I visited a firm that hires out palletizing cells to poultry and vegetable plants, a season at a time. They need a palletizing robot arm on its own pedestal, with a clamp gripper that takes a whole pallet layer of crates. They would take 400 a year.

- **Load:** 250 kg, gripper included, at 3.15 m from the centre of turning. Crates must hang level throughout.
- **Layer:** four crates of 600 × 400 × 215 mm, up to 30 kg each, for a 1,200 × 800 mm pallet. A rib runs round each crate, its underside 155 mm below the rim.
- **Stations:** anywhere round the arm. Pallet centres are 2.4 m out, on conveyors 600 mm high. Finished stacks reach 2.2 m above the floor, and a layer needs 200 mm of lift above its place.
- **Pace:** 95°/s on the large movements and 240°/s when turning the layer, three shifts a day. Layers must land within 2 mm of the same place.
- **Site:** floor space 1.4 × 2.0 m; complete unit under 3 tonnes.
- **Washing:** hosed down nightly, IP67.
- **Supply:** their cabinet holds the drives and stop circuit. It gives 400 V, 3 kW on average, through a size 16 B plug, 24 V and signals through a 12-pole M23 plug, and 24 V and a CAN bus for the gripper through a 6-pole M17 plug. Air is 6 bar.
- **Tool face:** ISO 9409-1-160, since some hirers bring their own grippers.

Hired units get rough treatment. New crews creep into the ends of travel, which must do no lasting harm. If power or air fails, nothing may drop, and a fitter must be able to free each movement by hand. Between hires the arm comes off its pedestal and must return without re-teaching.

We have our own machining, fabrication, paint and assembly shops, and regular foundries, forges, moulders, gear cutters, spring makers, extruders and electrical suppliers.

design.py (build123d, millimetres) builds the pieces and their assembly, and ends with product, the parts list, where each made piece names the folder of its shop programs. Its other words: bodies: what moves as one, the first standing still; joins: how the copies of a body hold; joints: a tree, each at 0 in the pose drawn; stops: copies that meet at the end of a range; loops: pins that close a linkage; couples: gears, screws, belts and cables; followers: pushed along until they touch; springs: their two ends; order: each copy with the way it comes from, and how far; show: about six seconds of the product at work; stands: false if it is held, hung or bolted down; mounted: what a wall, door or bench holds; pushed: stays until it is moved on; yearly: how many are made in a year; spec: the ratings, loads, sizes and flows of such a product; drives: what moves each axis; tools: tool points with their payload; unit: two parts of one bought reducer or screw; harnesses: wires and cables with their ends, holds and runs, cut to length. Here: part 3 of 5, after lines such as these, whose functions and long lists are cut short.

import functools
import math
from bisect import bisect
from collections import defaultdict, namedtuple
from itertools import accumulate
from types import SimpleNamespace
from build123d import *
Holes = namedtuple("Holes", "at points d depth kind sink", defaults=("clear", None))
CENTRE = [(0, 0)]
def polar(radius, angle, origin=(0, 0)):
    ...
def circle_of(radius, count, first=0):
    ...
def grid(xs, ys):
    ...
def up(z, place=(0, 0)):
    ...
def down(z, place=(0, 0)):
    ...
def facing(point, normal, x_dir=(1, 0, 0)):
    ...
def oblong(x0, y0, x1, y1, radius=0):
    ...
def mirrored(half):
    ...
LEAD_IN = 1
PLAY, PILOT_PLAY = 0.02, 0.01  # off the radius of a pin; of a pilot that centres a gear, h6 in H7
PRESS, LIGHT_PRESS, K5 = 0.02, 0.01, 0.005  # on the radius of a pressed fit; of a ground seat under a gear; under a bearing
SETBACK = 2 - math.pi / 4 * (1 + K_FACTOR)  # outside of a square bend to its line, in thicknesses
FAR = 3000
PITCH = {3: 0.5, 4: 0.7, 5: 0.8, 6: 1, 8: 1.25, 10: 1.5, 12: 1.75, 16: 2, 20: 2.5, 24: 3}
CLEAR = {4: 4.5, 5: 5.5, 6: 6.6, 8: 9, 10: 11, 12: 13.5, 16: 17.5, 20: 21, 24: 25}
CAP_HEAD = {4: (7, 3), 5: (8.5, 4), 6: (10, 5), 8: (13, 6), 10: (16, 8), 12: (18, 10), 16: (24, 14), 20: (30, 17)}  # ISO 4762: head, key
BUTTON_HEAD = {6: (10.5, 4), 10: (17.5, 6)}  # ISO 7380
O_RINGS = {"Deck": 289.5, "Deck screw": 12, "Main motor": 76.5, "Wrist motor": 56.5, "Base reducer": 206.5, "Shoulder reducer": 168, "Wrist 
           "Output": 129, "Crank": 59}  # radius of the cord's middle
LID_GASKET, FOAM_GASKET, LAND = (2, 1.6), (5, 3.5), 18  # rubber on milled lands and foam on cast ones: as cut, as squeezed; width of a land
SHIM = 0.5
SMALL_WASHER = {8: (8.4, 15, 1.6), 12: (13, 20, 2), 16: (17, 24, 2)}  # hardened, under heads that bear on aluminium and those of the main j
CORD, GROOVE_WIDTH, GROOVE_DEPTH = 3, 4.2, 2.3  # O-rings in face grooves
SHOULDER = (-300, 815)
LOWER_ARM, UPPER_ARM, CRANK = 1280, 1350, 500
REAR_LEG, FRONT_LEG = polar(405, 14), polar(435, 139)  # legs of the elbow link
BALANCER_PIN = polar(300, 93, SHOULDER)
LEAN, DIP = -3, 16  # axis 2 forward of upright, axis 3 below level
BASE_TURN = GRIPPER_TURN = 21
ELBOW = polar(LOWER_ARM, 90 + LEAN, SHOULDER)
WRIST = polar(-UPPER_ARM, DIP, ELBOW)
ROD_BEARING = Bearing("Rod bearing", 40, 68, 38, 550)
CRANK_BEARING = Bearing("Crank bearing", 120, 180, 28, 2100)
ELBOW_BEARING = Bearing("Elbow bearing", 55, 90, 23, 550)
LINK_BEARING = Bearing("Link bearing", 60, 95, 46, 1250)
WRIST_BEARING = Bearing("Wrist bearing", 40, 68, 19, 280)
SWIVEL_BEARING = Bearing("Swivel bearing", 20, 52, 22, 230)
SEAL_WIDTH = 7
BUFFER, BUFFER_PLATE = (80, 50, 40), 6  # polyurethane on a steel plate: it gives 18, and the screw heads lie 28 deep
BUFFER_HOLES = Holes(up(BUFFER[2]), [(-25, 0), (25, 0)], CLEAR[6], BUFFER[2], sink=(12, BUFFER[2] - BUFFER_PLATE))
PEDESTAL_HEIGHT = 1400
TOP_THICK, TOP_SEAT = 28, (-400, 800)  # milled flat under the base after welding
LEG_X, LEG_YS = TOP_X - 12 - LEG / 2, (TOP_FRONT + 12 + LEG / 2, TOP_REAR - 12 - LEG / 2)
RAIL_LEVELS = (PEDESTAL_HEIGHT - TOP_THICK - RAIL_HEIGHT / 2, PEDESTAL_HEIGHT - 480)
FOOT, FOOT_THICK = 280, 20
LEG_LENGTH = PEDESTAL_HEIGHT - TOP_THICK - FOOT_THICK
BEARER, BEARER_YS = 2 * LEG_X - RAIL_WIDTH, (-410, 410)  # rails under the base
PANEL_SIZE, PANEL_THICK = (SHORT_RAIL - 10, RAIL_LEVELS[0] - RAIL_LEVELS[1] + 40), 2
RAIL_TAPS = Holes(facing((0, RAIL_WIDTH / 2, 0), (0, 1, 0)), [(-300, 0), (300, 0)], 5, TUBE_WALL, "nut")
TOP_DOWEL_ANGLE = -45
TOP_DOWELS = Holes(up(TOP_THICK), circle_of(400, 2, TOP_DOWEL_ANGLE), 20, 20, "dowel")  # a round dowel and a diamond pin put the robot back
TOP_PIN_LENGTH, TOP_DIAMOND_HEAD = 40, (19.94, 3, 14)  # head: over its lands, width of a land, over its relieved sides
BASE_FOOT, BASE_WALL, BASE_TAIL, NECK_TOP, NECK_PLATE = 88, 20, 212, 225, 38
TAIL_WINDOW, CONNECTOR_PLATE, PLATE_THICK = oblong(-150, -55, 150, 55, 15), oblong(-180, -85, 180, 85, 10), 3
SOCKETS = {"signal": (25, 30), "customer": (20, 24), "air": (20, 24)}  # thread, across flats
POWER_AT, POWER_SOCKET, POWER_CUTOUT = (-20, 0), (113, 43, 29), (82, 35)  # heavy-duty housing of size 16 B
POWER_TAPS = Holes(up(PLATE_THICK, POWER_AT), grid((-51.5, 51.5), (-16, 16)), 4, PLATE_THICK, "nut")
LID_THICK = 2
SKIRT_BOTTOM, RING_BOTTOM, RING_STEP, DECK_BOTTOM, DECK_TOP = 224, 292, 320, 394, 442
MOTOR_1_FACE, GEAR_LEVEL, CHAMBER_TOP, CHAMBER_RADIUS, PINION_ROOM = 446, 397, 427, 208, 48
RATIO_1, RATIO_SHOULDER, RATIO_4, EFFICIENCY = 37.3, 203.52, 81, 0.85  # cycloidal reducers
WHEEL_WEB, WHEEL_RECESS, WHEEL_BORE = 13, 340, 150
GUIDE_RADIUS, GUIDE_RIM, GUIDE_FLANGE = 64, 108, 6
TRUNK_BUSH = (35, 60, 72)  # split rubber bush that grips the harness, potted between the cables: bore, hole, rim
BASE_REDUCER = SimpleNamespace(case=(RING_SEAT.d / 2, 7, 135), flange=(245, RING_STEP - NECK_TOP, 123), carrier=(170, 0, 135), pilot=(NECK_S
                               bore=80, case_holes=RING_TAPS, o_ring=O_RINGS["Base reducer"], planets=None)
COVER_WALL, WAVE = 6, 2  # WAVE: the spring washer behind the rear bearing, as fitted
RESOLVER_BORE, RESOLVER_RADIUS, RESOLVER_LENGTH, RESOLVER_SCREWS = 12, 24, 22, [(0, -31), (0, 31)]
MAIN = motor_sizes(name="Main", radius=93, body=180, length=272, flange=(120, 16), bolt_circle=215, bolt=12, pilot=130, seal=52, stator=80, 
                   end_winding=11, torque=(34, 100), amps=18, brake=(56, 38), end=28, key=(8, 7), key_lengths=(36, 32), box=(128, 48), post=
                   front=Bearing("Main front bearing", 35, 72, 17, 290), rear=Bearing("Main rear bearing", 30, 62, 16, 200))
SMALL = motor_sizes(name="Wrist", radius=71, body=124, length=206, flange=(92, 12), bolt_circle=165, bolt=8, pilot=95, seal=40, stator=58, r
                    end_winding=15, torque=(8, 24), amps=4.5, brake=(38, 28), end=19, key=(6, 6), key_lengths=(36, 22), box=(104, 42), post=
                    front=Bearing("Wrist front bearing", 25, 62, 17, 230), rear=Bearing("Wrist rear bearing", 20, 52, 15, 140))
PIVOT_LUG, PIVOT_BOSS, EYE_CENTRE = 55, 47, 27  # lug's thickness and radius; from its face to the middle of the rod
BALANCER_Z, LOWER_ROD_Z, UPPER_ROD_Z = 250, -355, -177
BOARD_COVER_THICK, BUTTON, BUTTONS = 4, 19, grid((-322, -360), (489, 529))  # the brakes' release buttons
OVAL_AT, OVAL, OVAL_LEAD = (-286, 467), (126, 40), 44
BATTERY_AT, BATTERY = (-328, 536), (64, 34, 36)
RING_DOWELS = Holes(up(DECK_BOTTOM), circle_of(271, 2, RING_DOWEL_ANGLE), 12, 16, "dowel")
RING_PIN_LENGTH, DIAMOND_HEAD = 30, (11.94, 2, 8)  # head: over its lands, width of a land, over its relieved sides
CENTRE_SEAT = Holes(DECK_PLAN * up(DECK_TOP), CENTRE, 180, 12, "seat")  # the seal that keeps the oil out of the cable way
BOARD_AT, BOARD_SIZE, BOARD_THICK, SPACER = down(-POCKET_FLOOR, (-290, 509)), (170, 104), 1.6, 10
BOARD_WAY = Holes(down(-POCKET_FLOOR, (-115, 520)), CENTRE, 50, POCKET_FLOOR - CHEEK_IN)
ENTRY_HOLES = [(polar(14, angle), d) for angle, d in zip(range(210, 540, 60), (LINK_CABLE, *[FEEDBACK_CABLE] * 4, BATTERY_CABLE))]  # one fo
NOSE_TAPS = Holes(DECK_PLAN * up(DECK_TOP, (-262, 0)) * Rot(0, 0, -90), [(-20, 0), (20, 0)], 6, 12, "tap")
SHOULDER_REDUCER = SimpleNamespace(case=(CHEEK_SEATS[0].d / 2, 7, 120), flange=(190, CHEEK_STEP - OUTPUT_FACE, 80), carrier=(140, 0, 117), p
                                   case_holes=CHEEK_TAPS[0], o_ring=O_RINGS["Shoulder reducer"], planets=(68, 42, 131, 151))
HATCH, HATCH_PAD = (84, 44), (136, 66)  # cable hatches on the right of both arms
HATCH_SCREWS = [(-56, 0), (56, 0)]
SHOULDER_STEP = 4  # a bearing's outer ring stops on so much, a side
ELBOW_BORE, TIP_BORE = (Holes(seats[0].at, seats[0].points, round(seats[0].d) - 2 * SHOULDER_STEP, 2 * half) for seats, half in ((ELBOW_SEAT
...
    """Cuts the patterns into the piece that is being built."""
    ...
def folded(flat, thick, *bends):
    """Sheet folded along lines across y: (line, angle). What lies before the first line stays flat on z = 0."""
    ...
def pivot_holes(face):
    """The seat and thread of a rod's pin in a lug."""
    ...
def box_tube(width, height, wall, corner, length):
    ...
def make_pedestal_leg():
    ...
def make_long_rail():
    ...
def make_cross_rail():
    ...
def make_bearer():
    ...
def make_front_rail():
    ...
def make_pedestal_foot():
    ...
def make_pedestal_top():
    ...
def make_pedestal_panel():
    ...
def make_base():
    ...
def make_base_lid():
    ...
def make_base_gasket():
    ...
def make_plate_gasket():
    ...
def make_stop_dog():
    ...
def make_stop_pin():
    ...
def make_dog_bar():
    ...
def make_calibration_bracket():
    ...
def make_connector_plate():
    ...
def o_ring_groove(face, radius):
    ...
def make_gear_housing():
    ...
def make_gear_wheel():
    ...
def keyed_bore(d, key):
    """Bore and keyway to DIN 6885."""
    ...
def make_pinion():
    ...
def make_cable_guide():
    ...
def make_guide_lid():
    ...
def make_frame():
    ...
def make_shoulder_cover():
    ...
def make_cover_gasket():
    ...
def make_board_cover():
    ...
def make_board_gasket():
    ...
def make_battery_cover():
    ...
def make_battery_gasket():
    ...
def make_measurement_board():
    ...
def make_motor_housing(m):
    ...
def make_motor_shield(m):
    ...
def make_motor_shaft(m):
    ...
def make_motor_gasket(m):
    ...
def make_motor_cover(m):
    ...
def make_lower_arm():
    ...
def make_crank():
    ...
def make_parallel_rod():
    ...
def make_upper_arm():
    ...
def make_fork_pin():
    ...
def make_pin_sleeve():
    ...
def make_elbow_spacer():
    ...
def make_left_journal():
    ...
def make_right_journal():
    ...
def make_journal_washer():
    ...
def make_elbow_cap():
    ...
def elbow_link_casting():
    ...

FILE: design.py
def make_elbow_link():
    with BuildPart() as part:
        add(elbow_link_casting())
        drill(*LINK_SEATS, *pivot_holes(LINK_PIVOTS[0]), *pivot_holes(LINK_PIVOTS[1]))
    return part.part


def make_link_spacer():
    return turned(LINK_SPACER)


def eye_casting(neck):
    with BuildSketch() as sketch:
        Circle(EYE_RADIUS)
        Rectangle(neck, EYE_NECK_WIDTH, align=(Align.MIN, Align.CENTER))
        fillet(sketch.vertices().group_by(Axis.X)[0], 12)
    with BuildPart() as part:
        add(drafted(sketch.sketch, 0, -EYE_HALF, EYE_HALF))
        add([drafted(disc(ROD_BEARING.outside / 2 - SHOULDER_STEP), face, 0) for face in (-EYE_HALF, EYE_HALF)], mode=Mode.SUBTRACT)
    return part.part


def make_rod_eye():
    with BuildPart() as part:
        add(eye_casting(EYE_NECK + 1))
        split(bisect_by=Plane.YZ.offset(EYE_NECK), keep=Keep.BOTTOM)
        drill(EYE_SEAT)
    return part.part


def make_swivel_eye():
    with BuildPart() as part:
        add(make_rod_eye())
        drill(EYE_TAP)
    return part.part


def levelling_tube(span):
    return sleeve(LEVEL_TUBE[0] / 2 - LEVEL_TUBE[1], LEVEL_TUBE[0] / 2, EYE_NECK, span - EYE_NECK)


def make_lower_rod_tube():
    return levelling_tube(LOWER_ARM)


def make_upper_rod_tube():
    return levelling_tube(UPPER_ARM)

def make_pivot_pin():
    return turned(PIVOT_PIN)


def make_pivot_spacer():
    return turned(PIVOT_SPACER)


# ================================================================ wrist
@functools.cache
def wrist_housing_casting():
    inner, outer = WRIST_FORK_FACES
    with BuildPart() as part:
        for side in (1, -1):
            add(drafted(belt(WRIST_FORK), side * inner, side * (outer - 4), edge=8))
            add(boss(44, side * (outer - 10), side * outer, edge=0))
        add(drafted(belt(WRIST_MAST), *MAST_FACES, edge=8))
        add(boss(PIVOT_BOSS - 7, MAST_FACES[0] - 5, WRIST_PIVOT.position.Z, FRONT_LEG))
        add(WRIST_PLAN * revolved([(0, BOWL_BOTTOM, 0), (BOWL_RADIUS, BOWL_BOTTOM, 0), (BOWL_RADIUS, BOWL_TOP - 4, 10), (SMALL.flange[0] + 2, BOWL_TOP - 4, 0),
                                   (SMALL.flange[0] + 2, BOWL_TOP, 0), (0, BOWL_TOP, 0)]))
        add(WRIST_PLAN * sleeve(0, SMALL.flange[0] + 2, BOWL_TOP, BOWL_TOP + 100), mode=Mode.SUBTRACT)
        add(drafted(outline(WRIST_PAD), outer - 8, WRIST_PAD_FACE, edge=3))
        add(GREASE_TAPS[0].at * boss(15, -10, 0, edge=0))
    return part.part


def make_wrist_housing():
    with BuildPart() as part:
        add(wrist_housing_casting())
        drill(BOWL_SEAT, BOWL_TAPS, MOTOR_4_SEAT, MOTOR_4_TAPS, *GREASE_TAPS, WRIST_PAD_TAPS, *WRIST_SEATS, *STUB_TAPS, *pivot_holes(WRIST_PIVOT), BOWL_GAUGE)
        o_ring_groove(MOTOR_4_SEAT.at, O_RINGS["Wrist motor"])
    return part.part


def make_wrist_stub():
    return turned(STUB, STUB_HOLES)


def make_tool_flange():
    return turned(TOOL_FLANGE, FLANGE_HOLES, FLANGE_TAPS, FLANGE_DOWEL, FLANGE_GAUGE)


def make_box_bracket():
    with BuildPart() as part:
        extrude(pierced(outline(BOX_BRACKET), (WRIST_PAD_TAPS.points, CLEAR[6])), BOX_TAPS.depth)
        drill(BOX_TAPS)
    return part.part


# ================================================================ balancer
def make_balancer_tube():
    return turned(BALANCER_TUBE)


def make_balancer_cap():
    return turned(BALANCER_CAP)


def make_end_wall():
    return turned(END_WALL)


def make_guide_ring():
    return turned(GUIDE_RING)


def make_guide_tube():
    return turned(GUIDE_TUBE)


def make_guide_bush():
    return turned(GUIDE_BUSH)


def make_piston():
    return turned(PISTON)


def make_pull_rod():
    return turned(PULL_TUBE)


def make_rod_plug():
    return turned(ROD_PLUG, SPANNER_HOLES)


def make_swivel_sleeve():
    return turned(SWIVEL_SLEEVE)


def coil_spring(outside, wire, coils, length, hand):
    return sleeve(outside / 2 - wire, outside / 2, 0, length)


def make_outer_spring():
    return coil_spring(*OUTER_SPRING)


def make_inner_spring():
    return coil_spring(*INNER_SPRING)


# ================================================================ cable brackets
def tie_flat(reach, screws, foot):
    """A foot, and a tongue bent up from it that ends in a bar for the cable ties."""
    line = foot - SETBACK * TIE_THICK
    bar = line + reach - SETBACK * TIE_THICK
    half, edge = screws[1][0] + 8, TIE_BAR[1] / 2
    blank = outline(mirrored([(half, -8, 4), (half, 8, 4), (10, 8, 2), (10, bar - edge, 2), (TIE_BAR[0] / 2, bar - edge, 2), (TIE_BAR[0] / 2, bar + edge, 2)]))
    return pierced(blank, (screws, CLEAR[6])), TIE_THICK, (line, 90)


def make_lower_arm_bracket():
    return folded(*tie_flat(LOWER_TIE, HATCH_SCREWS, TIE_FOOT))


def make_upper_arm_bracket():
    return folded(*tie_flat(UPPER_TIE, HATCH_SCREWS, TIE_FOOT))


def make_frame_bracket():
    return folded(*tie_flat(POST_TIE, NOSE_TAPS.points, TIE_FOOT))


def make_hatch_cover():
    with BuildPart() as part:
        extrude(pierced(oval(HATCH_PAD[0] - 2, HATCH_PAD[1] - 2), (HATCH_SCREWS, CLEAR[6])), LID_THICK)
    return part.part


# ================================================================ gripper
def make_gripper_hub():
    return turned(GRIPPER_HUB, HUB_HOLES, HUB_DOWEL, HUB_TAPS)


def make_cable_tray():
    inner = TRAY_RADIUS - TRAY_THICK
    with BuildPart() as part:
        add(revolved([(TRAY_HOLE, 0, 0), (TRAY_RADIUS, 0, TRAY_CORNER + TRAY_THICK), (TRAY_RADIUS, TRAY_HEIGHT, 0), (inner, TRAY_HEIGHT, 0),
                      (inner, TRAY_THICK, TRAY_CORNER), (TRAY_HOLE, TRAY_THICK, 0)]))
        drill(*TRAY_HOLES)
    return part.part


def make_upper_plate():
    with BuildPart() as part:
        extrude(pierced(outline(UPPER_PLATE), (HUB_HOLES.points, HUB_HOLES.d), ([DROP_AT], DROP_HOLE), ([(0, 0), (-220, 0)], 110)), DECK_PLATE)
    return part.part


def make_lower_plate():
    with BuildPart() as part:
        extrude(pierced(outline(LOWER_PLATE), ([DROP_AT], DROP_HOLE), (TIE_HOLES, 10), *map(outline, LOWER_WINDOWS)), DECK_PLATE)
        drill(*BELLY_TAPS)
    return part.part


def make_long_beam():
    return box_tube(*BEAM, BEAM_CORNER, LONG_BEAM)


def make_short_beam():
    return box_tube(*BEAM, BEAM_CORNER, SHORT_BEAM)


def make_bar_post():
    return box_tube(*BEAM, BEAM_CORNER, BAR_POST)


def make_centre_bar():
    with BuildPart() as part:
        extrude(pierced(outline(CENTRE_BAR), (HUB_HOLES.points, 28)), DECK_PLATE)  # notches let the hub's screws and their key pass
    return part.part


def make_end_plate():
    with BuildPart() as part:
        extrude(outline(END_PLATE), DECK_PLATE)
    return part.part


def make_beam_cap():
    with BuildPart() as part:
        extrude(outline(BEAM_CAP), DECK_PLATE)
        drill(BEAM_CAP_TAPS)
    return part.part


def fascia_flat():
    middle = FASCIA_TOP - BEAM_TOP + BEAM[1] / 2
    screws = grid((-SHORT_BEAM_X, SHORT_BEAM_X), [middle + y for _, y in BEAM_CAP_TAPS.points])
    return pierced(outline(FASCIA_FLAT), (screws, CLEAR[6])), FASCIA_THICK, (FASCIA_HEIGHT - SETBACK * FASCIA_THICK, -90)


def make_fascia():
    return folded(*fascia_flat())


def jaw_flat(corners):
    return pierced(outline(corners), (JAW_SCREWS, CLEAR[10])), JAW_THICK, (JAW_BEND, -90)


def make_jaw():
    return folded(*jaw_flat(JAW_FLAT))


def make_side_jaw():
    return folded(*jaw_flat(SIDE_JAW_FLAT))


# ================================================================ bought parts, to their catalogue sizes
def hexagon(across_flats):
    with BuildSketch() as sketch:
        RegularPolygon(across_flats / 2, 6, major_radius=False)
    return sketch.sketch


def make_screw(d, length):
    head, key = CAP_HEAD[d]
    with BuildPart() as part:
        add(turned([(0, -length), (d / 2, -length, 0.5), (d / 2, 0), (head / 2, 0), (head / 2, d, d / 10), (0, d)]))
        add(prism(hexagon(key), 0.45 * d, d), mode=Mode.SUBTRACT)
    return part.part


def make_button_screw(d, length):
    (head, key), height = BUTTON_HEAD[d], 0.55 * d
    with BuildPart() as part:
        add(revolved([(0, -length), (d / 2, -length), (d / 2, 0), (head / 2, 0), (head / 2, height, 0.8 * height), (0, height)]))
        add(prism(hexagon(key), 0.2 * d, height), mode=Mode.SUBTRACT)
    return part.part


def make_oil_plug():
    with BuildPart() as part:
        add(hex_fitting(17, 9, 16, 12))
        extrude(disc(10.5), 3)
    return part.part


def make_taper_plug():
    with BuildPart() as part:
        extrude(disc(8), -10)
        extrude(hexagon(8), -5, mode=Mode.SUBTRACT)
    return part.part


def hex_fitting(across_flats, height, thread, length, bore=0, nose=None):
    """A hexagon on z = 0 with its thread below, and a round nose (diameter, top) above."""
    with BuildPart() as part:
        extrude(hexagon(across_flats), height)
        if length:
            extrude(disc(thread / 2), -length)
        if nose:
            extrude(disc(nose[0] / 2), nose[1])
        if bore:
            Hole(bore / 2)
    return part.part


def make_spacer():
    with BuildPart() as part:
        add(hex_fitting(7, SPACER, 4, 6))
        drill(Holes(up(SPACER), CENTRE, 4, 8, "blind"))
    return part.part


def make_ring_nut():
    with BuildPart() as part:
        add(turned([(40, 0), (52.5, 0), (52.5, 18, 3), (40, 18)]))
        with PolarLocations(52.5, 4):
            Box(7, 8, 40, mode=Mode.SUBTRACT)
    return part.part


def make_circlip():
    with BuildPart() as part:
        extrude(pierced(disc(48.5, (1.5, 0)), (CENTRE, 84.5), outline(oblong(-60, -6, 0, 6))), 3)
    return part.part


def raceway(bearing, play=0):
    radius, row = bearing.bore / 2 + 0.16 * (bearing.outside - bearing.bore) + play, 0.2 * (bearing.outside - bearing.bore)
    start, end = 0.2 * bearing.width - play, 0.8 * bearing.width + play
    return [(radius, 0), (radius, start), (radius + row, start), (radius + row, end), (radius, end), (radius, bearing.width)]


def make_inner_ring(bearing):
    return turned([(bearing.bore / 2, 0), *raceway(bearing), (bearing.bore / 2, bearing.width)])


def make_outer_ring(bearing):
    return turned([(bearing.outside / 2, 0), *raceway(bearing, 0.05), (bearing.outside / 2, bearing.width)])


def make_lip_seal(shaft, bore, width=SEAL_WIDTH):
    return turned([(shaft / 2, 3), (shaft / 2 + 5.5, 1), (bore / 2 - 1.5, 1), (bore / 2 - 1.5, 0), (bore / 2, 0), (bore / 2, width), (shaft / 2 + 2, width), (shaft / 2, 4)])


def make_o_ring(radius):
    with BuildPart() as part:
        Torus(radius, CORD / 2)
    return part.part


def make_guide_band():
    with BuildPart() as part:
        add(sleeve(*BAND))
        extrude(outline(oblong(0, -3, FAR, 3)), FAR, mode=Mode.SUBTRACT)
    return part.part


def make_dowel(d, length):
    return turned([(0, 0), (d / 2, 0, d / 10), (d / 2, length, d / 10), (0, length)])


def make_diamond_pin(seat, head, length):
    across, land, relieved = head
    radius, shank = seat.d / 2 + LIGHT_PRESS, seat.depth
    with BuildPart() as part:
        extrude(outline(mirrored([(land / 2, -across / 2), (relieved / 2, 0), (land / 2, across / 2)])), length)
        add(make_dowel(across, length), mode=Mode.INTERSECT)
        add(turned([(0, 0), (radius, 0, LEAD_IN), (radius, shank), (0, shank)]))
    return part.part


def make_key(width, height, length):
    return prism(oval(length, width), 0, height)


def make_end_cap(bore, width=SEAL_WIDTH):
    return turned([(0, 0), (bore / 2, 0, 0.5), (bore / 2, width), (bore / 2 - 2, width), (bore / 2 - 2, 2), (0, 2)])


def main_bearings(r, play=0):
    """The two rows of angular balls between a reducer's carrier and its case."""
    radius, (_, start, end) = r.carrier[0], r.case
    return [sleeve(radius - 1, radius + 6 + play, z - 6 - play, z + 6 + play) for z in (start + 14, end - 14)]


def make_reducer_case(r, joint):
    radius, start, end = r.flange
    with BuildPart() as part:
        add(sleeve(r.carrier[0] + 0.05, r.case[0] - PILOT_PLAY, *r.case[1:]))
        add(sleeve(r.carrier[0] + 1, radius, start, end))
        add(main_bearings(r, 0.05), mode=Mode.SUBTRACT)
        drill(Holes(up(end), r.case_holes.points, CLEAR[r.case_holes.d], end - start))
        o_ring_groove(joint, r.o_ring)
    return part.part


def make_reducer_carrier(r, holes):
    with BuildPart() as part:
        add(sleeve(r.bore, *r.carrier))
        add(main_bearings(r))
        add(turned([(r.bore, r.pilot[1]), (r.pilot[0] - PLAY, r.pilot[1], 1), (r.pilot[0] - PLAY, 0), (r.bore, 0)]))
        if r.planets:  # the spur gears on the three crankshafts, and the cap that keeps the oil in
            circle, radius, start, end = r.planets
            add([Pos(place) * turned([(0, r.carrier[2]), (12, r.carrier[2]), (12, start), (radius, start), (radius, end), (0, end)]) for place in circle_of(circle, 3)])
            add(sleeve(0, r.bore, 0, 8))
        else:  # the bearing of the input sleeve
            add(sleeve(0, r.bore + 8, 29.95, 50.05), mode=Mode.SUBTRACT)
        drill(holes)
    return part.part


def make_input_sleeve():
    """Its spigot centres the gear wheel, and runs on in the centre seal."""
    top, end = GEAR_LEVEL - NECK_TOP, DECK_TOP - NECK_TOP - 3
    inner, outer, spigot = GUIDE_RADIUS + 3, BASE_REDUCER.bore - 0.05, WHEEL_BORE / 2 - PLAY
    return turned([(inner, 15), (outer, 15), (outer, 30), (outer + 8, 30), (outer + 8, 50), (outer, 50), (outer, top - 22), (104, top - 22), (104, top),
                   (spigot, top), (spigot, end, 2), (inner, end)], SLEEVE_TAPS)


def make_input_gear(m, r):
    with BuildPart() as part:
        extrude(pierced(disc(r.planets[0] - r.planets[1] - 0.5), keyed_bore(m.end, m.key)), m.gear_to - m.gear_from)
    return part.part


def make_stator(m):
    start, end = m.stack
    with BuildPart() as part:
        add(sleeve(m.rotor + 1, m.stator, start, end))
        add(revolved(oblong(m.rotor + 3, start - m.end_winding, m.stator - 6, end + m.end_winding, 6)))  # end windings
        add(prism(disc(6, (m.post, -m.gland_y)), end + m.end_winding - 5, m.gland_z))  # leads, up to the sockets of the winding and its thermistor
        with Locations((m.post + 1, -m.gland_y, m.gland_z)):
            Box(10, 16, 16)
    return part.part


def make_rotor(m):
    return sleeve(m.hub, m.rotor, *m.stack)


def make_brake(m):
    radius, length = m.brake
    with BuildPart() as part:
        add(turned([(m.rear.bore / 2 + 6, 0), (radius, 0), (radius, length, 1), (m.rear.bore / 2 + 6, length), (m.rear.bore / 2 + 6, 12.2), (radius - 12, 12.2),
                    (radius - 12, 6.8), (m.rear.bore / 2 + 6, 6.8)]))
        with Locations((radius, 6, length - 10)):
            Box(12, 10, 9)
        drill(Holes(up(length), m.brake_taps.points, CLEAR[5], length), Holes(up(length), RESOLVER_SCREWS, 4, 9, "blind"))
    return part.part


def make_brake_disc(m):
    hub, rim = m.brake_seat / 2 + 6, m.brake[0] - 13
    with BuildPart() as part:
        add(turned([(0, 4), (hub, 4), (hub, 7), (rim, 7), (rim, 12), (hub, 12), (hub, 24), (0, 24)]))
        extrude(keyed_bore(m.brake_seat, m.key), m.brake[1], mode=Mode.SUBTRACT)
    return part.part


def make_resolver_stator():
    with BuildPart() as part:
        extrude(Rot(0, 0, 90) * oval(74, 14), 3)
        extrude(disc(RESOLVER_RADIUS), RESOLVER_LENGTH)
        with Locations((RESOLVER_RADIUS, 0, 14)):
            Box(10, 18, 8)
        Hole(14.5)
        drill(Holes(up(3), RESOLVER_SCREWS, CLEAR[4], 3))
    return part.part


def make_grommet(bore, hole, rim, wall):
    return turned([(bore / 2, -wall - 3), (rim / 2, -wall - 3, 1), (rim / 2, -wall), (hole / 2, -wall), (hole / 2, 0), (rim / 2, 0), (rim / 2, 3, 1), (bore / 2, 3)])


def make_oval_grommet():
    with BuildPart() as part:
        extrude(oval(*OVAL), -14)
        extrude(oval(OVAL[0] + 14, OVAL[1] + 14), 3)
        with Locations((OVAL_LEAD, 0)):
            Hole(2.5)
    return part.part


def make_clip(bore):
    """Rubber-lined clip, DIN 3016: its screw is at the origin, its loop lies along y."""
    centre = clip_centre(bore)
    with BuildPart() as part:
        with BuildSketch(Plane.XZ):
            with Locations((centre[0], centre[2])):
                Circle(centre[2])
            add(outline(oblong(centre[0], 0, 8, 3)))
            with Locations((centre[0], centre[2])):
                Circle(bore / 2, mode=Mode.SUBTRACT)
        extrude(amount=7.5, both=True)
        drill(Holes(up(3), CENTRE, CLEAR[6], 3))
    return part.part


def clip_centre(bore):
    return -bore / 2 - 11, 0, bore / 2 + 3


def make_hoist_ring():
    with BuildPart() as part:
        add(hex_fitting(30, 12, 16, 20, nose=(28, 36)))
        with Locations(Pos(0, 0, 24) * Rot(0, 0, 65) * Rot(-25, 0, 0) * Pos(0, -46, 0)):
            Torus(46, 8)
    return part.part


def make_buffer():
    with BuildPart() as part:
        with BuildSketch():
            RectangleRounded(*BUFFER[:2], 4)
        extrude(amount=BUFFER[2])
        drill(BUFFER_HOLES)
    return part.part


def make_cable_entry():
    seat = BOARD_WAY.d / 2 + 0.4
    return turned([(0, -BOARD_WAY.depth), (seat, -BOARD_WAY.depth, 2), (seat, 0), (seat + 4, 0), (seat + 4, 3, 1), (0, 3)],
                  *[Holes(up(3), [place], d, BOARD_WAY.depth + 3) for place, d in ENTRY_HOLES])


def make_release_button():
    """Its cap lies sunk in a collar."""
    return turned([(0, -28), (8, -28, 1), (8, -14), (BUTTON / 2, -14), (BUTTON / 2, 0), (14, 0), (14, 12, 1), (11, 12), (11, 4), (8, 4), (8, 7, 1), (0, 7)])


def make_power_socket():
    length, width, height = POWER_SOCKET
    with BuildPart() as part:
        extrude(outline(oblong(-length / 2, -width / 2, length / 2, width / 2, 4)), 4)
        extrude(outline(oblong(10 - length / 2, -width / 2, length / 2 - 10, width / 2, 4)), height)
        with BuildSketch():
            RectangleRounded(POWER_CUTOUT[0] - 4, POWER_CUTOUT[1] - 1, 2)
        extrude(amount=-14)
        with BuildSketch(Plane.XY.offset(height)):
            RectangleRounded(*POWER_CUTOUT, 2)
        extrude(amount=-12, mode=Mode.SUBTRACT)
        drill(Holes(up(4), POWER_TAPS.points, CLEAR[4], 4))
    return part.part


def make_battery():
    with BuildPart() as part:
        extrude(outline(oblong(-BATTERY[0] / 2, -BATTERY[1] / 2, BATTERY[0] / 2, BATTERY[1] / 2, 4)), BATTERY[2])
    return part.part


def make_junction_box():
    length, width, height = BOX_SIZE
    with BuildPart() as part:
        extrude(outline(oblong(-length / 2, -width / 2, length / 2, width / 2, 5)), height)
        fillet(part.edges().group_by(Axis.Z)[-1], 2)
        seam = pierced(disc(length), outline(oblong(1 - length / 2, 1 - width / 2, length / 2 - 1, width / 2 - 1, 4)))
        add(prism(seam, height - 13, height - 12), mode=Mode.SUBTRACT)
        add([Pos(x, -y) * sleeve(3, 4, height - 2, height) for x, y in BOX_SCREWS], mode=Mode.SUBTRACT)  # the lid's screws
        drill(Holes(up(height), BOX_SCREWS, CLEAR[4], height, sink=(8, height - 11)))
    return part.part


def along_y(x, z):
    return facing((x, 0, z), (0, 1, 0))


def make_cylinder_body():
    """y = 0 is the face of the closed jaw, z = 0 the mounting face."""
    width, length, height = CYLINDER
    with BuildPart() as part:
        extrude(outline(oblong(-width / 2, -CYLINDER_BACK, width / 2, length - CYLINDER_BACK, 3)), -height)
        add(along_y(0, -height / 2) * sleeve(0, CYLINDER_BORE / 2, 25 - STROKE_LEFT - CYLINDER_BACK, 45 + JAW_STROKE - CYLINDER_BACK), mode=Mode.SUBTRACT)
        add(along_y(0, -height / 2) * sleeve(0, 10.04, 20 - CYLINDER_BACK, 0), mode=Mode.SUBTRACT)
        add([along_y(x, -height / 2) * sleeve(0, 12.54, -FAR, 0) for x in GUIDE_RODS], mode=Mode.SUBTRACT)
        drill(CYLINDER_HOLES)
    return part.part


def make_cylinder_yoke():
    (width, thick, height), middle = YOKE, -CYLINDER[2] / 2
    with BuildPart() as part:
        add(prism(outline(oblong(-width / 2, -thick, width / 2, 0)), middle - height / 2, middle + height / 2))
        add([along_y(x, middle) * sleeve(0, 12.5 if x else 10, 25 - CYLINDER_BACK, -thick) for x in (0, *GUIDE_RODS)])
        add(along_y(0, middle) * sleeve(0, CYLINDER_BORE / 2 - 0.04, 25 - CYLINDER_BACK, 45 - CYLINDER_BACK))
        drill(YOKE_TAPS)
    return part.part


def make_valve_terminal():
    length, width, height = VALVE_SIZE
    with BuildPart() as part:
        extrude(outline(oblong(-length / 2, -width / 2, length / 2, width / 2, 4)), height)
        drill(Holes(up(height), VALVE_SCREWS, CLEAR[6], height))
    return part.part


def make_sensor():
    with BuildPart() as part:
        extrude(outline(oblong(-SENSOR[0] / 2, -SENSOR[1] / 2, SENSOR[0] / 2, SENSOR[1] / 2, 3)), SENSOR[2])
        drill(Holes(up(SENSOR[2]), SENSOR_SCREWS, CLEAR[4], SENSOR[2]))
    return part.part


def make_crate():
    """A ventilated stacking crate; z = 0 is its rim. The jaws hook under its lower rib."""
    length, width, height = CRATE
    wall_x, wall_y = length / 2 - CRATE_INSET, width / 2 - CRATE_INSET
    ledge = JAW_TOP - JAW_HEIGHT + JAW_THICK - CRATE_TOP
    with BuildPart() as part:
        extrude(outline(oblong(-wall_x, -wall_y, wall_x, wall_y)), -height)
        for level, inset in ((-4, 0), (-50, 0), (ledge, 5), (-height, 8)):
            add(prism(outline(oblong(inset - length / 2, inset - width / 2, length / 2 - inset, width / 2 - inset, 12)), level, level + 4))
        with BuildSketch():
            with GridLocations(2 * wall_x - 12, 0, 2, 1):
                Rectangle(4, width - 16)
            with GridLocations(0, 2 * wall_y - 12, 1, 2):
                Rectangle(length - 16, 4)
        extrude(amount=-height)
        extrude(outline(oblong(CRATE_WALL - wall_x, CRATE_WALL - wall_y, wall_x - CRATE_WALL, wall_y - CRATE_WALL)), 4 - height, mode=Mode.SUBTRACT)
        for plane, count in ((Plane.XZ, 15), (Plane.YZ, 9)):
            with BuildSketch(plane):
                with Locations(*grid([34 * (k - count // 2) for k in range(count)], (-72, -102, -132, -182))):
                    RegularPolygon(11, 6, rotation=30)
            extrude(amount=length, both=True, mode=Mode.SUBTRACT)
        with BuildSketch():
            with GridLocations(74, 78, 7, 4):
                RegularPolygon(32, 4)
        extrude(amount=-height, mode=Mode.SUBTRACT)
    return part.part


# ================================================================ the parts list
BLUE, WHITE, BLACK = "#4ba3d3 paint", "#f1f0e2 paint", "black paint"
IRON, ALUMINIUM, MILD, STRUCTURAL, ALLOY, SHEET, WROUGHT = ("ductile iron", "aluminium A356", "mild steel S235", "structural steel S355", "alloy steel 42CrMo4",
                                                            "steel DC01", "aluminium 6061-T6")
pieces, makers = {}, {}


def made(name, maker, material, finish, *sizes, **more):
    pieces[name] = {"folder": name.lower().replace(" ", "_"), "material": material, "finish": finish, **more}
    makers[name] = functools.partial(maker, *sizes)


def bought(name, sold_as, maker, *sizes, **more):
    pieces[name] = {"bought": sold_as, **more}
    makers[name] = functools.partial(maker, *sizes)


def thread(male, d, pitch, z0, z1):
    return {"male": male, "d": d, "pitch": pitch, "from": [0, 0, z0], "to": [0, 0, z1]}


def tapped(holes):
    return [{"male": False, "d": holes.d, "pitch": PITCH[holes.d], "from": point(place), "to": point(place, (0, 0, -holes.depth))} for place in spots(holes)]


def point(at, local=(0, 0, 0)):
    return [round(v, 4) for v in (at * Pos(local)).position]


def way(at, local=(0, 0, 1)):
    return [round(v, 6) for v in ((at * Pos(local)).position - at.position).normalized()]


made("Pedestal foot", make_pedestal_foot, MILD, BLACK)
made("Pedestal leg", make_pedestal_leg, MILD, BLACK)
made("Long rail", make_long_rail, MILD, BLACK)
made("Cross rail", make_cross_rail, MILD, BLACK)
made("Bearer", make_bearer, MILD, BLACK)
made("Front rail", make_front_rail, MILD, BLACK)
made("Pedestal top", make_pedestal_top, MILD, BLACK)

made("Pedestal panel", make_pedestal_panel, SHEET, WHITE)
made("Base", make_base, IRON, BLUE)
made("Base lid", make_base_lid, SHEET, BLUE)
made("Base gasket", make_base_gasket, "rubber NBR", "black rubber")
made("Plate gasket", make_plate_gasket, "foam", "black rubber")  # closed-cell EPDM
made("Stop dog", make_stop_dog, ALLOY, "blackened steel")
made("Stop pin", make_stop_pin, ALLOY, "blackened steel")
made("Dog bar", make_dog_bar, ALLOY, "blackened steel")
made("Connector plate", make_connector_plate, SHEET, "zinc steel")
made("Calibration bracket", make_calibration_bracket, SHEET, "zinc steel")
made("Gear housing", make_gear_housing, IRON, BLUE)
made("Gear wheel", make_gear_wheel, ALLOY, "steel")
made("Pinion", make_pinion, "case-hardening steel 16MnCr5", "steel")
made("Cable guide", make_cable_guide, "acetal (POM)", "black plastic")
made("Guide lid", make_guide_lid, SHEET, "zinc steel")
made("Frame", make_frame, IRON, BLUE)
made("Shoulder cover", make_shoulder_cover, IRON, BLUE)
made("Cover gasket", make_cover_gasket, "rubber NBR", "black rubber")
made("Board cover", make_board_cover, MILD, BLUE)
made("Board gasket", make_board_gasket, "rubber NBR", "black rubber")
made("Battery cover", make_battery_cover, SHEET, BLUE)
made("Battery gasket", make_battery_gasket, "rubber NBR", "black rubber")
made("Measurement board", make_measurement_board, "FR4", "green plastic")
for size in (MAIN, SMALL):
    made(f"{size.name} motor housing", make_motor_housing, ALUMINIUM, BLUE, size)
    made(f"{size.name} motor shield", make_motor_shield, WROUGHT, BLUE, size)
    made(f"{size.name} motor shaft", make_motor_shaft, ALLOY, "steel", size)
    made(f"{size.name} motor cover", make_motor_cover, ALUMINIUM, BLUE, size)
    made(f"{size.name} motor gasket", make_motor_gasket, "rubber NBR", "black rubber", size)
made("Lower arm", make_lower_arm, IRON, BLUE)
made("Crank", make_crank, IRON, BLUE)
made("Parallel rod", make_parallel_rod, IRON, BLUE)
made("Upper arm", make_upper_arm, IRON, BLUE)
made("Fork pin", make_fork_pin, ALLOY, BLUE)
made("Pin sleeve", make_pin_sleeve, ALLOY, BLUE)
made("Left journal", make_left_journal, ALLOY, "blackened steel")
made("Right journal", make_right_journal, ALLOY, "blackened steel")
made("Elbow spacer", make_elbow_spacer, ALLOY, "blackened steel")
made("Journal washer", make_journal_washer, "steel C45", "blackened steel")
made("Elbow cap", make_elbow_cap, WROUGHT, BLUE)
made("Elbow link", make_elbow_link, IRON, BLUE)
made("Link spacer", make_link_spacer, STRUCTURAL, "blackened steel")
made("Rod eye", make_rod_eye, "cast steel", BLUE)
made("Swivel eye", make_swivel_eye, "cast steel", BLUE)
made("Lower rod tube", make_lower_rod_tube, STRUCTURAL, BLUE)
made("Upper rod tube", make_upper_rod_tube, STRUCTURAL, BLUE)
made("Pivot pin", make_pivot_pin, ALLOY, BLUE)
made("Pivot spacer", make_pivot_spacer, STRUCTURAL, "blackened steel")
made("Wrist housing", make_wrist_housing, IRON, BLUE)
made("Wrist stub", make_wrist_stub, ALLOY, BLUE)
made("Tool flange", make_tool_flange, "steel C45", "blackened steel")
made("Box bracket", make_box_bracket, MILD, "zinc steel")
made("Balancer tube", make_balancer_tube, STRUCTURAL, BLUE, threads=[thread(False, *CAN_THREAD, CAN_TOP, CAN_TOP + 22)])
made("Balancer cap", make_balancer_cap, STRUCTURAL, BLUE, threads=[thread(True, *CAN_THREAD, CAN_TOP + 4, CAN_TOP + 18)])
made("End wall", make_end_wall, STRUCTURAL, BLUE)
made("Guide ring", make_guide_ring, "acetal (POM)", "black plastic")
made("Guide tube", make_guide_tube, STRUCTURAL, "steel", threads=[thread(False, *GUIDE_THREAD, GUIDE_END, GUIDE_END - 29)])
made("Guide bush", make_guide_bush, "acetal (POM)", "white plastic", threads=[thread(True, *GUIDE_THREAD, GUIDE_END - 4, GUIDE_END - 25)])
made("Piston", make_piston, STRUCTURAL, BLUE)
made("Pull rod", make_pull_rod, STRUCTURAL, "steel", threads=[thread(False, *PLUG_THREAD, PULL_END, PULL_END - 34)])
made("Rod plug", make_rod_plug, ALLOY, "blackened steel", threads=[thread(True, *PLUG_THREAD, PULL_END - 4, PULL_END - 30)])
made("Swivel sleeve", make_swivel_sleeve, "steel C45", "blackened steel")
made("Outer spring", make_outer_spring, "spring steel", "blackened steel")
made("Inner spring", make_inner_spring, "spring steel", "blackened steel")
made("Lower arm bracket", make_lower_arm_bracket, SHEET, "zinc steel")
made("Upper arm bracket", make_upper_arm_bracket, SHEET, "zinc steel")
made("Frame bracket", make_frame_bracket, SHEET, "zinc steel")
made("Hatch cover", make_hatch_cover, SHEET, BLUE)
made("Gripper hub", make_gripper_hub, WROUGHT, "aluminium")
made("Cable tray", make_cable_tray, "aluminium 1050-H14", WHITE)
made("Upper plate", make_upper_plate, WROUGHT, WHITE)
made("Lower plate", make_lower_plate, WROUGHT, WHITE)
made("Long beam", make_long_beam, WROUGHT, WHITE)
made("Short beam", make_short_beam, WROUGHT, WHITE)
made("Bar post", make_bar_post, WROUGHT, WHITE)
made("Centre bar", make_centre_bar, WROUGHT, WHITE)
made("End plate", make_end_plate, WROUGHT, WHITE)
made("Beam cap", make_beam_cap, WROUGHT, WHITE)
made("Fascia", make_fascia, SHEET, WHITE)
made("Jaw", make_jaw, MILD, WHITE)
made("Side jaw", make_side_jaw, MILD, WHITE)

for bearing, sold_as in ((ROD_BEARING, "sealed double-row roller bearing SL04 5008 PP"), (CRANK_BEARING, "ball bearing 6024-2RS"), (ELBOW_BEARING, "tapered roller bearing 32011"),
                         (LINK_BEARING, "sealed double-row roller bearing SL04 5012 PP"), (WRIST_BEARING, "tapered roller bearing 32008"), (MAIN.front, "ball bearing 6207-2Z"),
                         (MAIN.rear, "ball bearing 6206-2Z"),
                         (SMALL.front, "ball bearing 6305-2Z"), (SMALL.rear, "ball bearing 6304-2Z")):
    bought(f"{bearing.name} inner", sold_as, make_inner_ring, bearing, finish="steel", grams=0.4 * bearing.grams)
    bought(f"{bearing.name} outer", sold_as, make_outer_ring, bearing, finish="steel", grams=0.6 * bearing.grams)
bought("Swivel bearing", "double-row angular ball bearing 3304-2RS", sleeve, SWIVEL_BEARING.bore / 2, SWIVEL_BEARING.outside / 2, 0, SWIVEL_BEARING.width, finish="steel",
       grams=SWIVEL_BEARING.grams)

REDUCER_1 = f"hollow cycloidal reducer, RV-500C class, 4900 Nm, ratio {RATIO_1}, with main bearings and seals"
REDUCER_2 = f"cycloidal reducer, RV-700N class, 7000 Nm, ratio {RATIO_SHOULDER}, with main bearings and seal"
REDUCER_4 = f"cycloidal reducer, RV-100N class, 1000 Nm, ratio {RATIO_4}, with main bearings and seal"
bought("Base reducer case", REDUCER_1, make_reducer_case, BASE_REDUCER, down(BASE_REDUCER.flange[1]), finish="blackened steel", grams=48000)
bought("Base reducer carrier", REDUCER_1, make_reducer_carrier, BASE_REDUCER, CARRIER_1_TAPS, finish="steel", grams=72000, threads=tapped(CARRIER_1_TAPS))
bought("Base reducer input", REDUCER_1, make_input_sleeve, finish="steel", grams=9500, threads=tapped(SLEEVE_TAPS))
bought("Shoulder reducer case", REDUCER_2, make_reducer_case, SHOULDER_REDUCER, down(SHOULDER_REDUCER.flange[1]), finish="blackened steel", grams=27000)
bought("Shoulder reducer carrier", REDUCER_2, make_reducer_carrier, SHOULDER_REDUCER, CARRIER_HOLES, finish="steel", grams=54000)
bought("Shoulder reducer input", REDUCER_2, make_input_gear, MAIN, SHOULDER_REDUCER, finish="steel", grams=470)
bought("Wrist reducer case", REDUCER_4, make_reducer_case, WRIST_REDUCER, up(WRIST_REDUCER.flange[2]), finish="blackened steel", grams=5600)
bought("Wrist reducer carrier", REDUCER_4, make_reducer_carrier, WRIST_REDUCER, CARRIER_4_TAPS, finish="steel", grams=8800, threads=tapped(CARRIER_4_TAPS))
bought("Wrist reducer input", REDUCER_4, make_input_gear, SMALL, WRIST_REDUCER, finish="steel", grams=220)
for size, holding, stator_grams, rotor_grams, brake_grams in ((MAIN, 60, 10800, 7900, 2500), (SMALL, 12, 4300, 1300, 800)):
    motor, brake = "frameless servo motor 400 V {} A {} Nm (peak {} Nm) 3300 rpm, with PTC thermistor and earth lead".format(size.amps, *size.torque), f"spring-applied brake 24 V 18 W {holding} Nm"
    bought(f"{size.name} stator", motor, make_stator, size, finish="copper", grams=stator_grams)
    bought(f"{size.name} rotor", motor, make_rotor, size, finish="steel", grams=rotor_grams)
    bought(f"{size.name} brake", brake, make_brake, size, finish="blackened steel", grams=brake_grams, threads=tapped(Holes(up(size.brake[1]), RESOLVER_SCREWS, 4, 9)))
    bought(f"{size.name} brake disc", brake, make_brake_disc, size, finish="steel", grams=brake_grams / 10)
    for use, length in zip(("key", "brake key"), size.key_lengths):
        bought(f"{size.name} {use}", "parallel key DIN 6885 A {}x{}x{}".format(*size.key, length), make_key, *size.key, length, finish="steel", grams=length // 3)
    bought(f"{size.name} wave washer", f"wave spring washer for a {size.rear.outside} mm bearing, 3.5 free", sleeve, size.rear.outside / 2 - 5, size.rear.outside / 2 - 0.5, 0, WAVE,
           finish="steel", grams=4)
    bought(f"{size.name} end washer", f"shaft end washer 6.4x{size.end + 7}x4", sleeve, 3.2, size.end / 2 + 3.5, 0, 4, finish="steel", grams=size.end)
    bought(f"{size.name} shaft seal", f"lip seal DIN 3760 {size.front.bore}x{size.seal}x7 FKM", make_lip_seal, size.front.bore, size.seal, material="rubber FKM",
           finish="black rubber", grams=12)
RESOLVER = "frameless resolver, size 21, 10 kHz, ratio 0.5"
bought("Resolver stator", RESOLVER, make_resolver_stator, finish="aluminium", grams=170)
bought("Resolver rotor", RESOLVER, sleeve, RESOLVER_BORE / 2, 14, 3, RESOLVER_LENGTH - 1, finish="copper", grams=60)
bought("Resolver washer", "large washer DIN 9021 5.3x15x1.2", sleeve, 2.65, 7.5, 0, 1.2, finish="zinc steel", grams=1.5)
for name, track, bore in (("Elbow", JOURNAL_SEAL, ELBOW_BEARING.outside), ("Spacer", SPACER_TRACK, ELBOW_BORE.d), ("Wrist", WRIST_SEATS[0].d, WRIST_BEARING.outside)):
    bought(f"{name} seal", f"lip seal DIN 3760 {track}x{bore}x7 NBR", make_lip_seal, track, bore, material="rubber NBR", finish="black rubber", grams=20)
bought("Wrist end cap", f"rubber-covered end cap VK {TIP_BORE.d}x{SEAL_WIDTH} NBR", make_end_cap, TIP_BORE.d, material="rubber NBR", finish="black rubber", grams=25)
bought("Swivel cap", f"rubber-covered end cap VK {SWIVEL_BEARING.outside}x10 NBR", make_end_cap, SWIVEL_BEARING.outside, 10, material="rubber NBR", finish="black rubber", grams=25)
bought("Rod seal", "rod seal {}x{}x{}, polyurethane lip in a steel case".format(*ROD_SEAL), make_lip_seal, *ROD_SEAL, material="polyurethane rubber", finish="black rubber", grams=60)
for name, radius in O_RINGS.items():
    bought(f"{name} O-ring", f"ORING {2 * radius - CORD:g}x{CORD}", make_o_ring, radius)
bought("Ring dowel", f"ISO2338 {RING_DOWELS.d}x{RING_PIN_LENGTH}", make_dowel, RING_DOWELS.d, RING_PIN_LENGTH)
for name, seat, head, length, grams in (("Diamond pin", RING_DOWELS, DIAMOND_HEAD, RING_PIN_LENGTH, 20), ("Base diamond pin", TOP_DOWELS, TOP_DIAMOND_HEAD, TOP_PIN_LENGTH, 75)):
    bought(name, f"diamond locating pin, hardened, shank {seat.d} p6, head {head[0]}, {length} long", make_diamond_pin, seat, head, length, finish="steel", grams=grams)
bought("Flange dowel", "ISO2338 10x24", make_dowel, 10, 24)
bought("Base dowel", "ISO2338 20x40", make_dowel, 20, 40)
bought("Anchor bolt", "ISO4017 M24x120", hex_fitting, 36, 15, 24, 120)
bought("Anchor washer", "ISO7089 M24", sleeve, 12.5, 22, 0, 4)
bought("Tie rod", f"ROD M20x{TIE_ROD}", sleeve, 0, 10, -TIE_ROD, 0)
bought("Tie nut", "ISO7040 M20", hex_fitting, 30, 18, 20, 0, 20, (28, 24))
bought("Clip nut", "ISO4032 M6", hex_fitting, 10, 5.2, 6, 0, 6)
bought("Ring nut", "lock nut KMK 16 M80x2 with locking insert", make_ring_nut, finish="blackened steel", grams=400, threads=[thread(False, *JOURNAL_THREAD[:2], 0, 18)])
bought("Clamp ring", "circlip DIN 471 88x3", make_circlip, finish="blackened steel", material="spring steel", grams=45, flexible=True)
bought("Oil plug", "screw plug DIN 910 M16x1.5 with sealing ring", make_oil_plug, finish=BLUE, grams=40, threads=[thread(True, 16, 1.5, 0, -12)])
bought("Taper plug", "taper screw plug DIN 906 M16x1.5", make_taper_plug, finish="zinc steel", grams=13, threads=[thread(True, 16, 1.5, 0, -10)])
bought("Guide band", f"split piston guide ring for a bore of {2 * CAN_BORE}, PTFE and bronze", make_guide_band, material="PTFE", finish="brown plastic", grams=75)
bought("Centre seal", f"lip seal DIN 3760 {WHEEL_BORE}x{CENTRE_SEAT.d}x{CENTRE_SEAT.depth} FKM", make_lip_seal, WHEEL_BORE, CENTRE_SEAT.d, CENTRE_SEAT.depth,
       material="rubber FKM", finish="black rubber", grams=120)
bought("Wrist shim", f"shim ring DIN 988 40x50x{SHIM}", sleeve, 20.05, 24.9, 0, SHIM, finish="steel", grams=3)  # picked to preload the tapered bearings
for d, (bore, outside, thick) in SMALL_WASHER.items():
    bought(f"Washer M{d}", f"hardened small washer {bore}x{outside}x{thick}", sleeve, bore / 2, outside / 2, 0, thick, finish="zinc steel", grams=d / 4)
bought("Earth stud", "earth stud M6 with its nut and toothed washer", hex_fitting, 10, 8, 6, 9, 0, (6, 20), finish="brass", grams=12, threads=[thread(True, 6, 1, 0, -9)])
bought("Hoist ring", "swivel lifting point M16", make_hoist_ring, finish="zinc steel", grams=650, threads=[thread(True, 16, 2, 0, -20)])
bought("Buffer", "stop buffer {}x{}x{}, polyurethane 90 Shore A on a steel plate".format(*BUFFER), make_buffer, material="polyurethane rubber", finish="black rubber", grams=340)
bought("Board spacer", "male-female spacer M4x10", make_spacer, finish="brass", grams=3, threads=[thread(True, 4, 0.7, 0, -6), thread(False, 4, 0.7, SPACER, SPACER - 8)])
bought("Battery", "lithium battery pack 10.8 V 3.6 Ah with fuse and socket", make_battery, finish="black plastic", grams=110)
bought("Oval grommet", "oval rubber grommet 126x40", make_oval_grommet, material="rubber EPDM", finish="dark grey rubber", grams=90)
bought("Trunk bush", f"split clamping grommet {TRUNK_BUSH[1]}x{TRUNK_BUSH[0]}", make_grommet, *TRUNK_BUSH, PLATE_THICK, material="rubber EPDM", finish="black rubber", grams=30)
bought("Board grommet", f"split cable entry plug {BOARD_WAY.d} mm, six holes, IP67", make_cable_entry, material="rubber EPDM", finish="black rubber", grams=45)
bought("Release button", f"guarded push button {BUTTON} mm, IP67, momentary, 24 V 3 A, with 2.8 mm tabs", make_release_button, finish="nickel", grams=35,
       threads=[thread(True, BUTTON, 1, 0, -14)])
bought("Button seal", f"flat sealing ring {BUTTON}x26x{LID_GASKET[0]} NBR", sleeve, BUTTON / 2, 13, 0, LID_GASKET[0], material="rubber NBR", finish="black rubber", grams=0.6)
bought("Button nut", f"lock nut M{BUTTON}x1", hex_fitting, 22, 3, BUTTON, 0, BUTTON, finish="nickel", grams=4, threads=[thread(False, BUTTON, 1, 0, 3)])
for name, bore in GLAND_BORES.items():
    bought(f"{name} gland", f"EMC cable gland M20x1.5 for {bore} mm", hex_fitting, 24, 6, 20, 6, bore, (22, 22), finish="nickel", grams=30, threads=[thread(True, 20, 1.5, 0, -6)])
for name, bore in CLIP_BORES.items():
    bought(f"{name} clip", f"rubber-lined cable clip DIN 3016 {bore} mm", make_clip, bore, finish="zinc steel", grams=20)
bought("Power socket", "heavy-duty bulkhead socket, size 16 B, IP67, 16 poles and two PE, 830 V 40 A, with screen clamps", make_power_socket, finish="grey paint", grams=320)
for name, sold_as in (("signal", "signal socket M23, 12 poles"), ("customer", "customer socket M17, 6 poles"), ("air", "bulkhead air fitting 8 mm")):
    d, flats = SOCKETS[name]
    bought(f"{name.title()} socket", sold_as, hex_fitting, flats, 5, d, 14, 0, (d, 26), finish="nickel", grams=4 * d, threads=[thread(True, d, 1.5, 0, -14)])
    bought(f"Socket nut M{d}", f"lock nut M{d}x1.5", hex_fitting, flats, 5, d, 0, d, finish="nickel", grams=d / 2, threads=[thread(False, d, 1.5, 0, 5)])
bought("Junction box", "terminal box 116x92x50 IP67", make_junction_box, finish="#d8d4bc plastic", grams=320)
CYLINDER_UNIT = f"double-acting guided air cylinder, bore {CYLINDER_BORE}, stroke {JAW_STROKE + STROKE_LEFT}, 6 bar, with a rod lock that holds 2140 N anywhere when the air fails and can be freed by hand"
bought("Jaw cylinder", CYLINDER_UNIT, make_cylinder_body, finish="aluminium", grams=3300)
bought("Jaw cylinder yoke", CYLINDER_UNIT, make_cylinder_yoke, finish="steel", grams=2400, threads=tapped(YOKE_TAPS))
bought("Valve terminal", "valve terminal 24 V 6 W, six 5/2 impulse valves with check valves and hand overrides, four sensor inputs, CAN bus", make_valve_terminal, finish="grey plastic", grams=1100)
bought("Crate sensor", "photoelectric sensor 24 V 0.5 W", make_sensor, finish="#b01828 plastic", grams=40)
bought("Crate", "ventilated stacking crate 600x400x215", make_crate, material="HDPE", finish="#1d1aa8 plastic", grams=1700, prop=True)

# ================================================================ where each copy stands, and the order of assembly
places, bodies, joins = defaultdict(list), defaultdict(list), []
ROBOT = up(PEDESTAL_HEIGHT)
STAND = Rot(0, 0, BASE_TURN)
BASE = ROBOT * STAND
SIDE = ROBOT * Rot(90, 0, 0)
X, Y, Z, BACK_X, BACK_Y, BACK_Z = (1, 0, 0), (0, 1, 0), (0, 0, 1), (-1, 0, 0), (0, -1, 0), (0, 0, -1)


def link_at(pivot, angle=0):
    return SIDE * Pos(pivot) * Rot(0, 0, angle)


BALANCER_ANGLE = math.degrees(math.atan2(BALANCER_PIN[1] - ELBOW[1], BALANCER_PIN[0] - ELBOW[0]))
LOWER, CRANK_AT, UPPER = link_at(SHOULDER, 90 + LEAN), link_at(SHOULDER, DIP), link_at(ELBOW, DIP)
ROD, LINK, HAND = link_at(polar(CRANK, DIP, SHOULDER), 90 + LEAN), link_at(ELBOW), link_at(WRIST)
EAR = link_at(ELBOW, BALANCER_ANGLE) * up(BALANCER_Z)
CAN = EAR * Rot(0, 90, 0)
FLANGE = HAND * WRIST_PLAN
GRIPPER = FLANGE * Rot(0, 0, GRIPPER_TURN)
BOX, VALVES = HAND * up(WRIST_PAD_FACE) * BOX_TAPS.at, GRIPPER * down(BELLY, VALVE_AT)


def last(piece, back=0):
    return f"{piece}-{len(places[piece]) - back}"


def fit(piece, body, at, side=Z, travel=60, on=None, join="press"):
    """Places copies of a piece on a body, and gives their step. side: where they come from, or a list of moves outward, in their own axes."""
    spots_at, names = at if isinstance(at, list) else [at], []
    for place in spots_at:
        places[piece].append(place)
        names.append(last(piece))
    bodies[body] += names
    joins.extend([name, other, join] for name in names for other in ([on] if isinstance(on, str) else on or []))
    if isinstance(side, list):
        return {"put": names, "path": [point(Rot(*spots_at[0].orientation), move) for move in side]}
    return {"put": names, "from": way(spots_at[0], side), "travel": travel}


def weld(piece, body, at, side, *on, travel=60):
    return fit(piece, body, at, side, travel, on, "weld")


def together(first, *others):
    return {**first, "put": [name for step in (first, *others) for name in step["put"]]}


def aside(name, steps, direction, travel):
    """A group that is built on the bench and then fitted."""
    return [{"group": name, "steps": [{"put": steps[0]["put"]}, *steps[1:]]}, {"put": [f"@{name}"], "from": direction, "travel": travel}]


def screws(d, length, body, at, holes, grip=None, travel=None, side=Z, **finish):
    """Cap screws in a pattern: on its face or in its counterbores, or a grip above its threads."""
    name = f"Screw M{d}x{length}"
    bought(name, f"ISO4762 M{d}x{length}", make_screw, d, length, **finish)
    lift = grip if grip is not None else -holes.sink[1] if holes.sink else 0
    return fit(name, body, [at * place for place in spots(holes, lift)], side, travel or length + 2)


def screws_on(washer, thick, d, length, body, at, holes):
    """Washers in a pattern, and the screws on them."""
    floor = -holes.sink[1] if holes.sink else 0
    return [fit(washer, body, [at * place for place in spots(holes, floor)], travel=30), screws(d, length, body, at, holes, floor + thick)]


def button_screws(d, length, body, at, holes, grip):
    name = f"Button screw M{d}x{length}"
    bought(name, f"ISO7380 M{d}x{length}", make_button_screw, d, length, finish="zinc steel")
    return fit(name, body, [at * place for place in spots(holes, grip)], travel=length + 2)


def bearing_at(bearing, at, inner_body, outer_body, shaft, housing, side=Z, travel=60):
    return together(fit(f"{bearing.name} inner", inner_body, at, side, travel, shaft), fit(f"{bearing.name} outer", outer_body, at, on=housing))


def buffers(body, at, seats):
    return [step for seat in seats for step in (fit("Buffer", body, at * seat), screws(6, 16, body, at * seat, BUFFER_HOLES, travel=60))]


def following(piece):
    return last(piece, -1)


def build_pedestal():
    corners, middle = grid((-LEG_X, LEG_X), LEG_YS), sum(LEG_YS) / 2
    steps = [{"put": fit("Pedestal foot", "base", [STAND * Pos(corner) for corner in corners])["put"]}]
    steps += [weld("Pedestal leg", "base", STAND * up(FOOT_THICK + LEG_LENGTH / 2, corner) * Rot(0, -90, 0), X, f"Pedestal foot-{k}") for k, corner in enumerate(corners, 1)]
    for level in reversed(RAIL_LEVELS):
        steps += [weld("Front rail", "base", STAND * up(level, (0, LEG_YS[0])), BACK_Y, "Pedestal leg-1", "Pedestal leg-2", travel=160),
                  weld("Cross rail", "base", STAND * up(level, (0, LEG_YS[1])), Y, "Pedestal leg-3", "Pedestal leg-4", travel=160),
                  weld("Long rail", "base", STAND * up(level, (-LEG_X, middle)) * Rot(0, 0, 90), Y, "Pedestal leg-1", "Pedestal leg-3", travel=160),
                  weld("Long rail", "base", STAND * up(level, (LEG_X, middle)) * Rot(0, 0, 90), BACK_Y, "Pedestal leg-2", "Pedestal leg-4", travel=160)]
    steps += [weld("Bearer", "base", STAND * up(RAIL_LEVELS[0], (0, y)), Z, "Long rail-3", "Long rail-4", travel=120) for y in BEARER_YS]
    return [*steps,
            weld("Pedestal top", "base", BASE * up(-TOP_THICK), Z, "Front rail-2", "Long rail-3", "Long rail-4", "Cross rail-2", "Bearer-1", "Bearer-2",
                 *[f"Pedestal leg-{k}" for k in range(1, 5)]),
            fit("Base dowel", "base", BASE * up(-TOP_THICK) * spots(TOP_DOWELS, -TOP_DOWELS.depth)[0], on="Pedestal top-1"),
            fit("Base diamond pin", "base", BASE * up(-TOP_THICK) * spots(TOP_DOWELS, -TOP_DOWELS.depth)[1] * Rot(0, 0, TOP_DOWEL_ANGLE), on="Pedestal top-1"),
            fit("Pedestal panel", "base", STAND * up(sum(RAIL_LEVELS) / 2, (0, LEG_YS[0])) * RAIL_TAPS.at, [(0, 0, 30), (0, 560, 0), (0, 0, -300)]),
            together(*[screws(5, 8, "base", rail, RAIL_TAPS, PANEL_THICK) for rail in places["Front rail"]])]


motors = {}
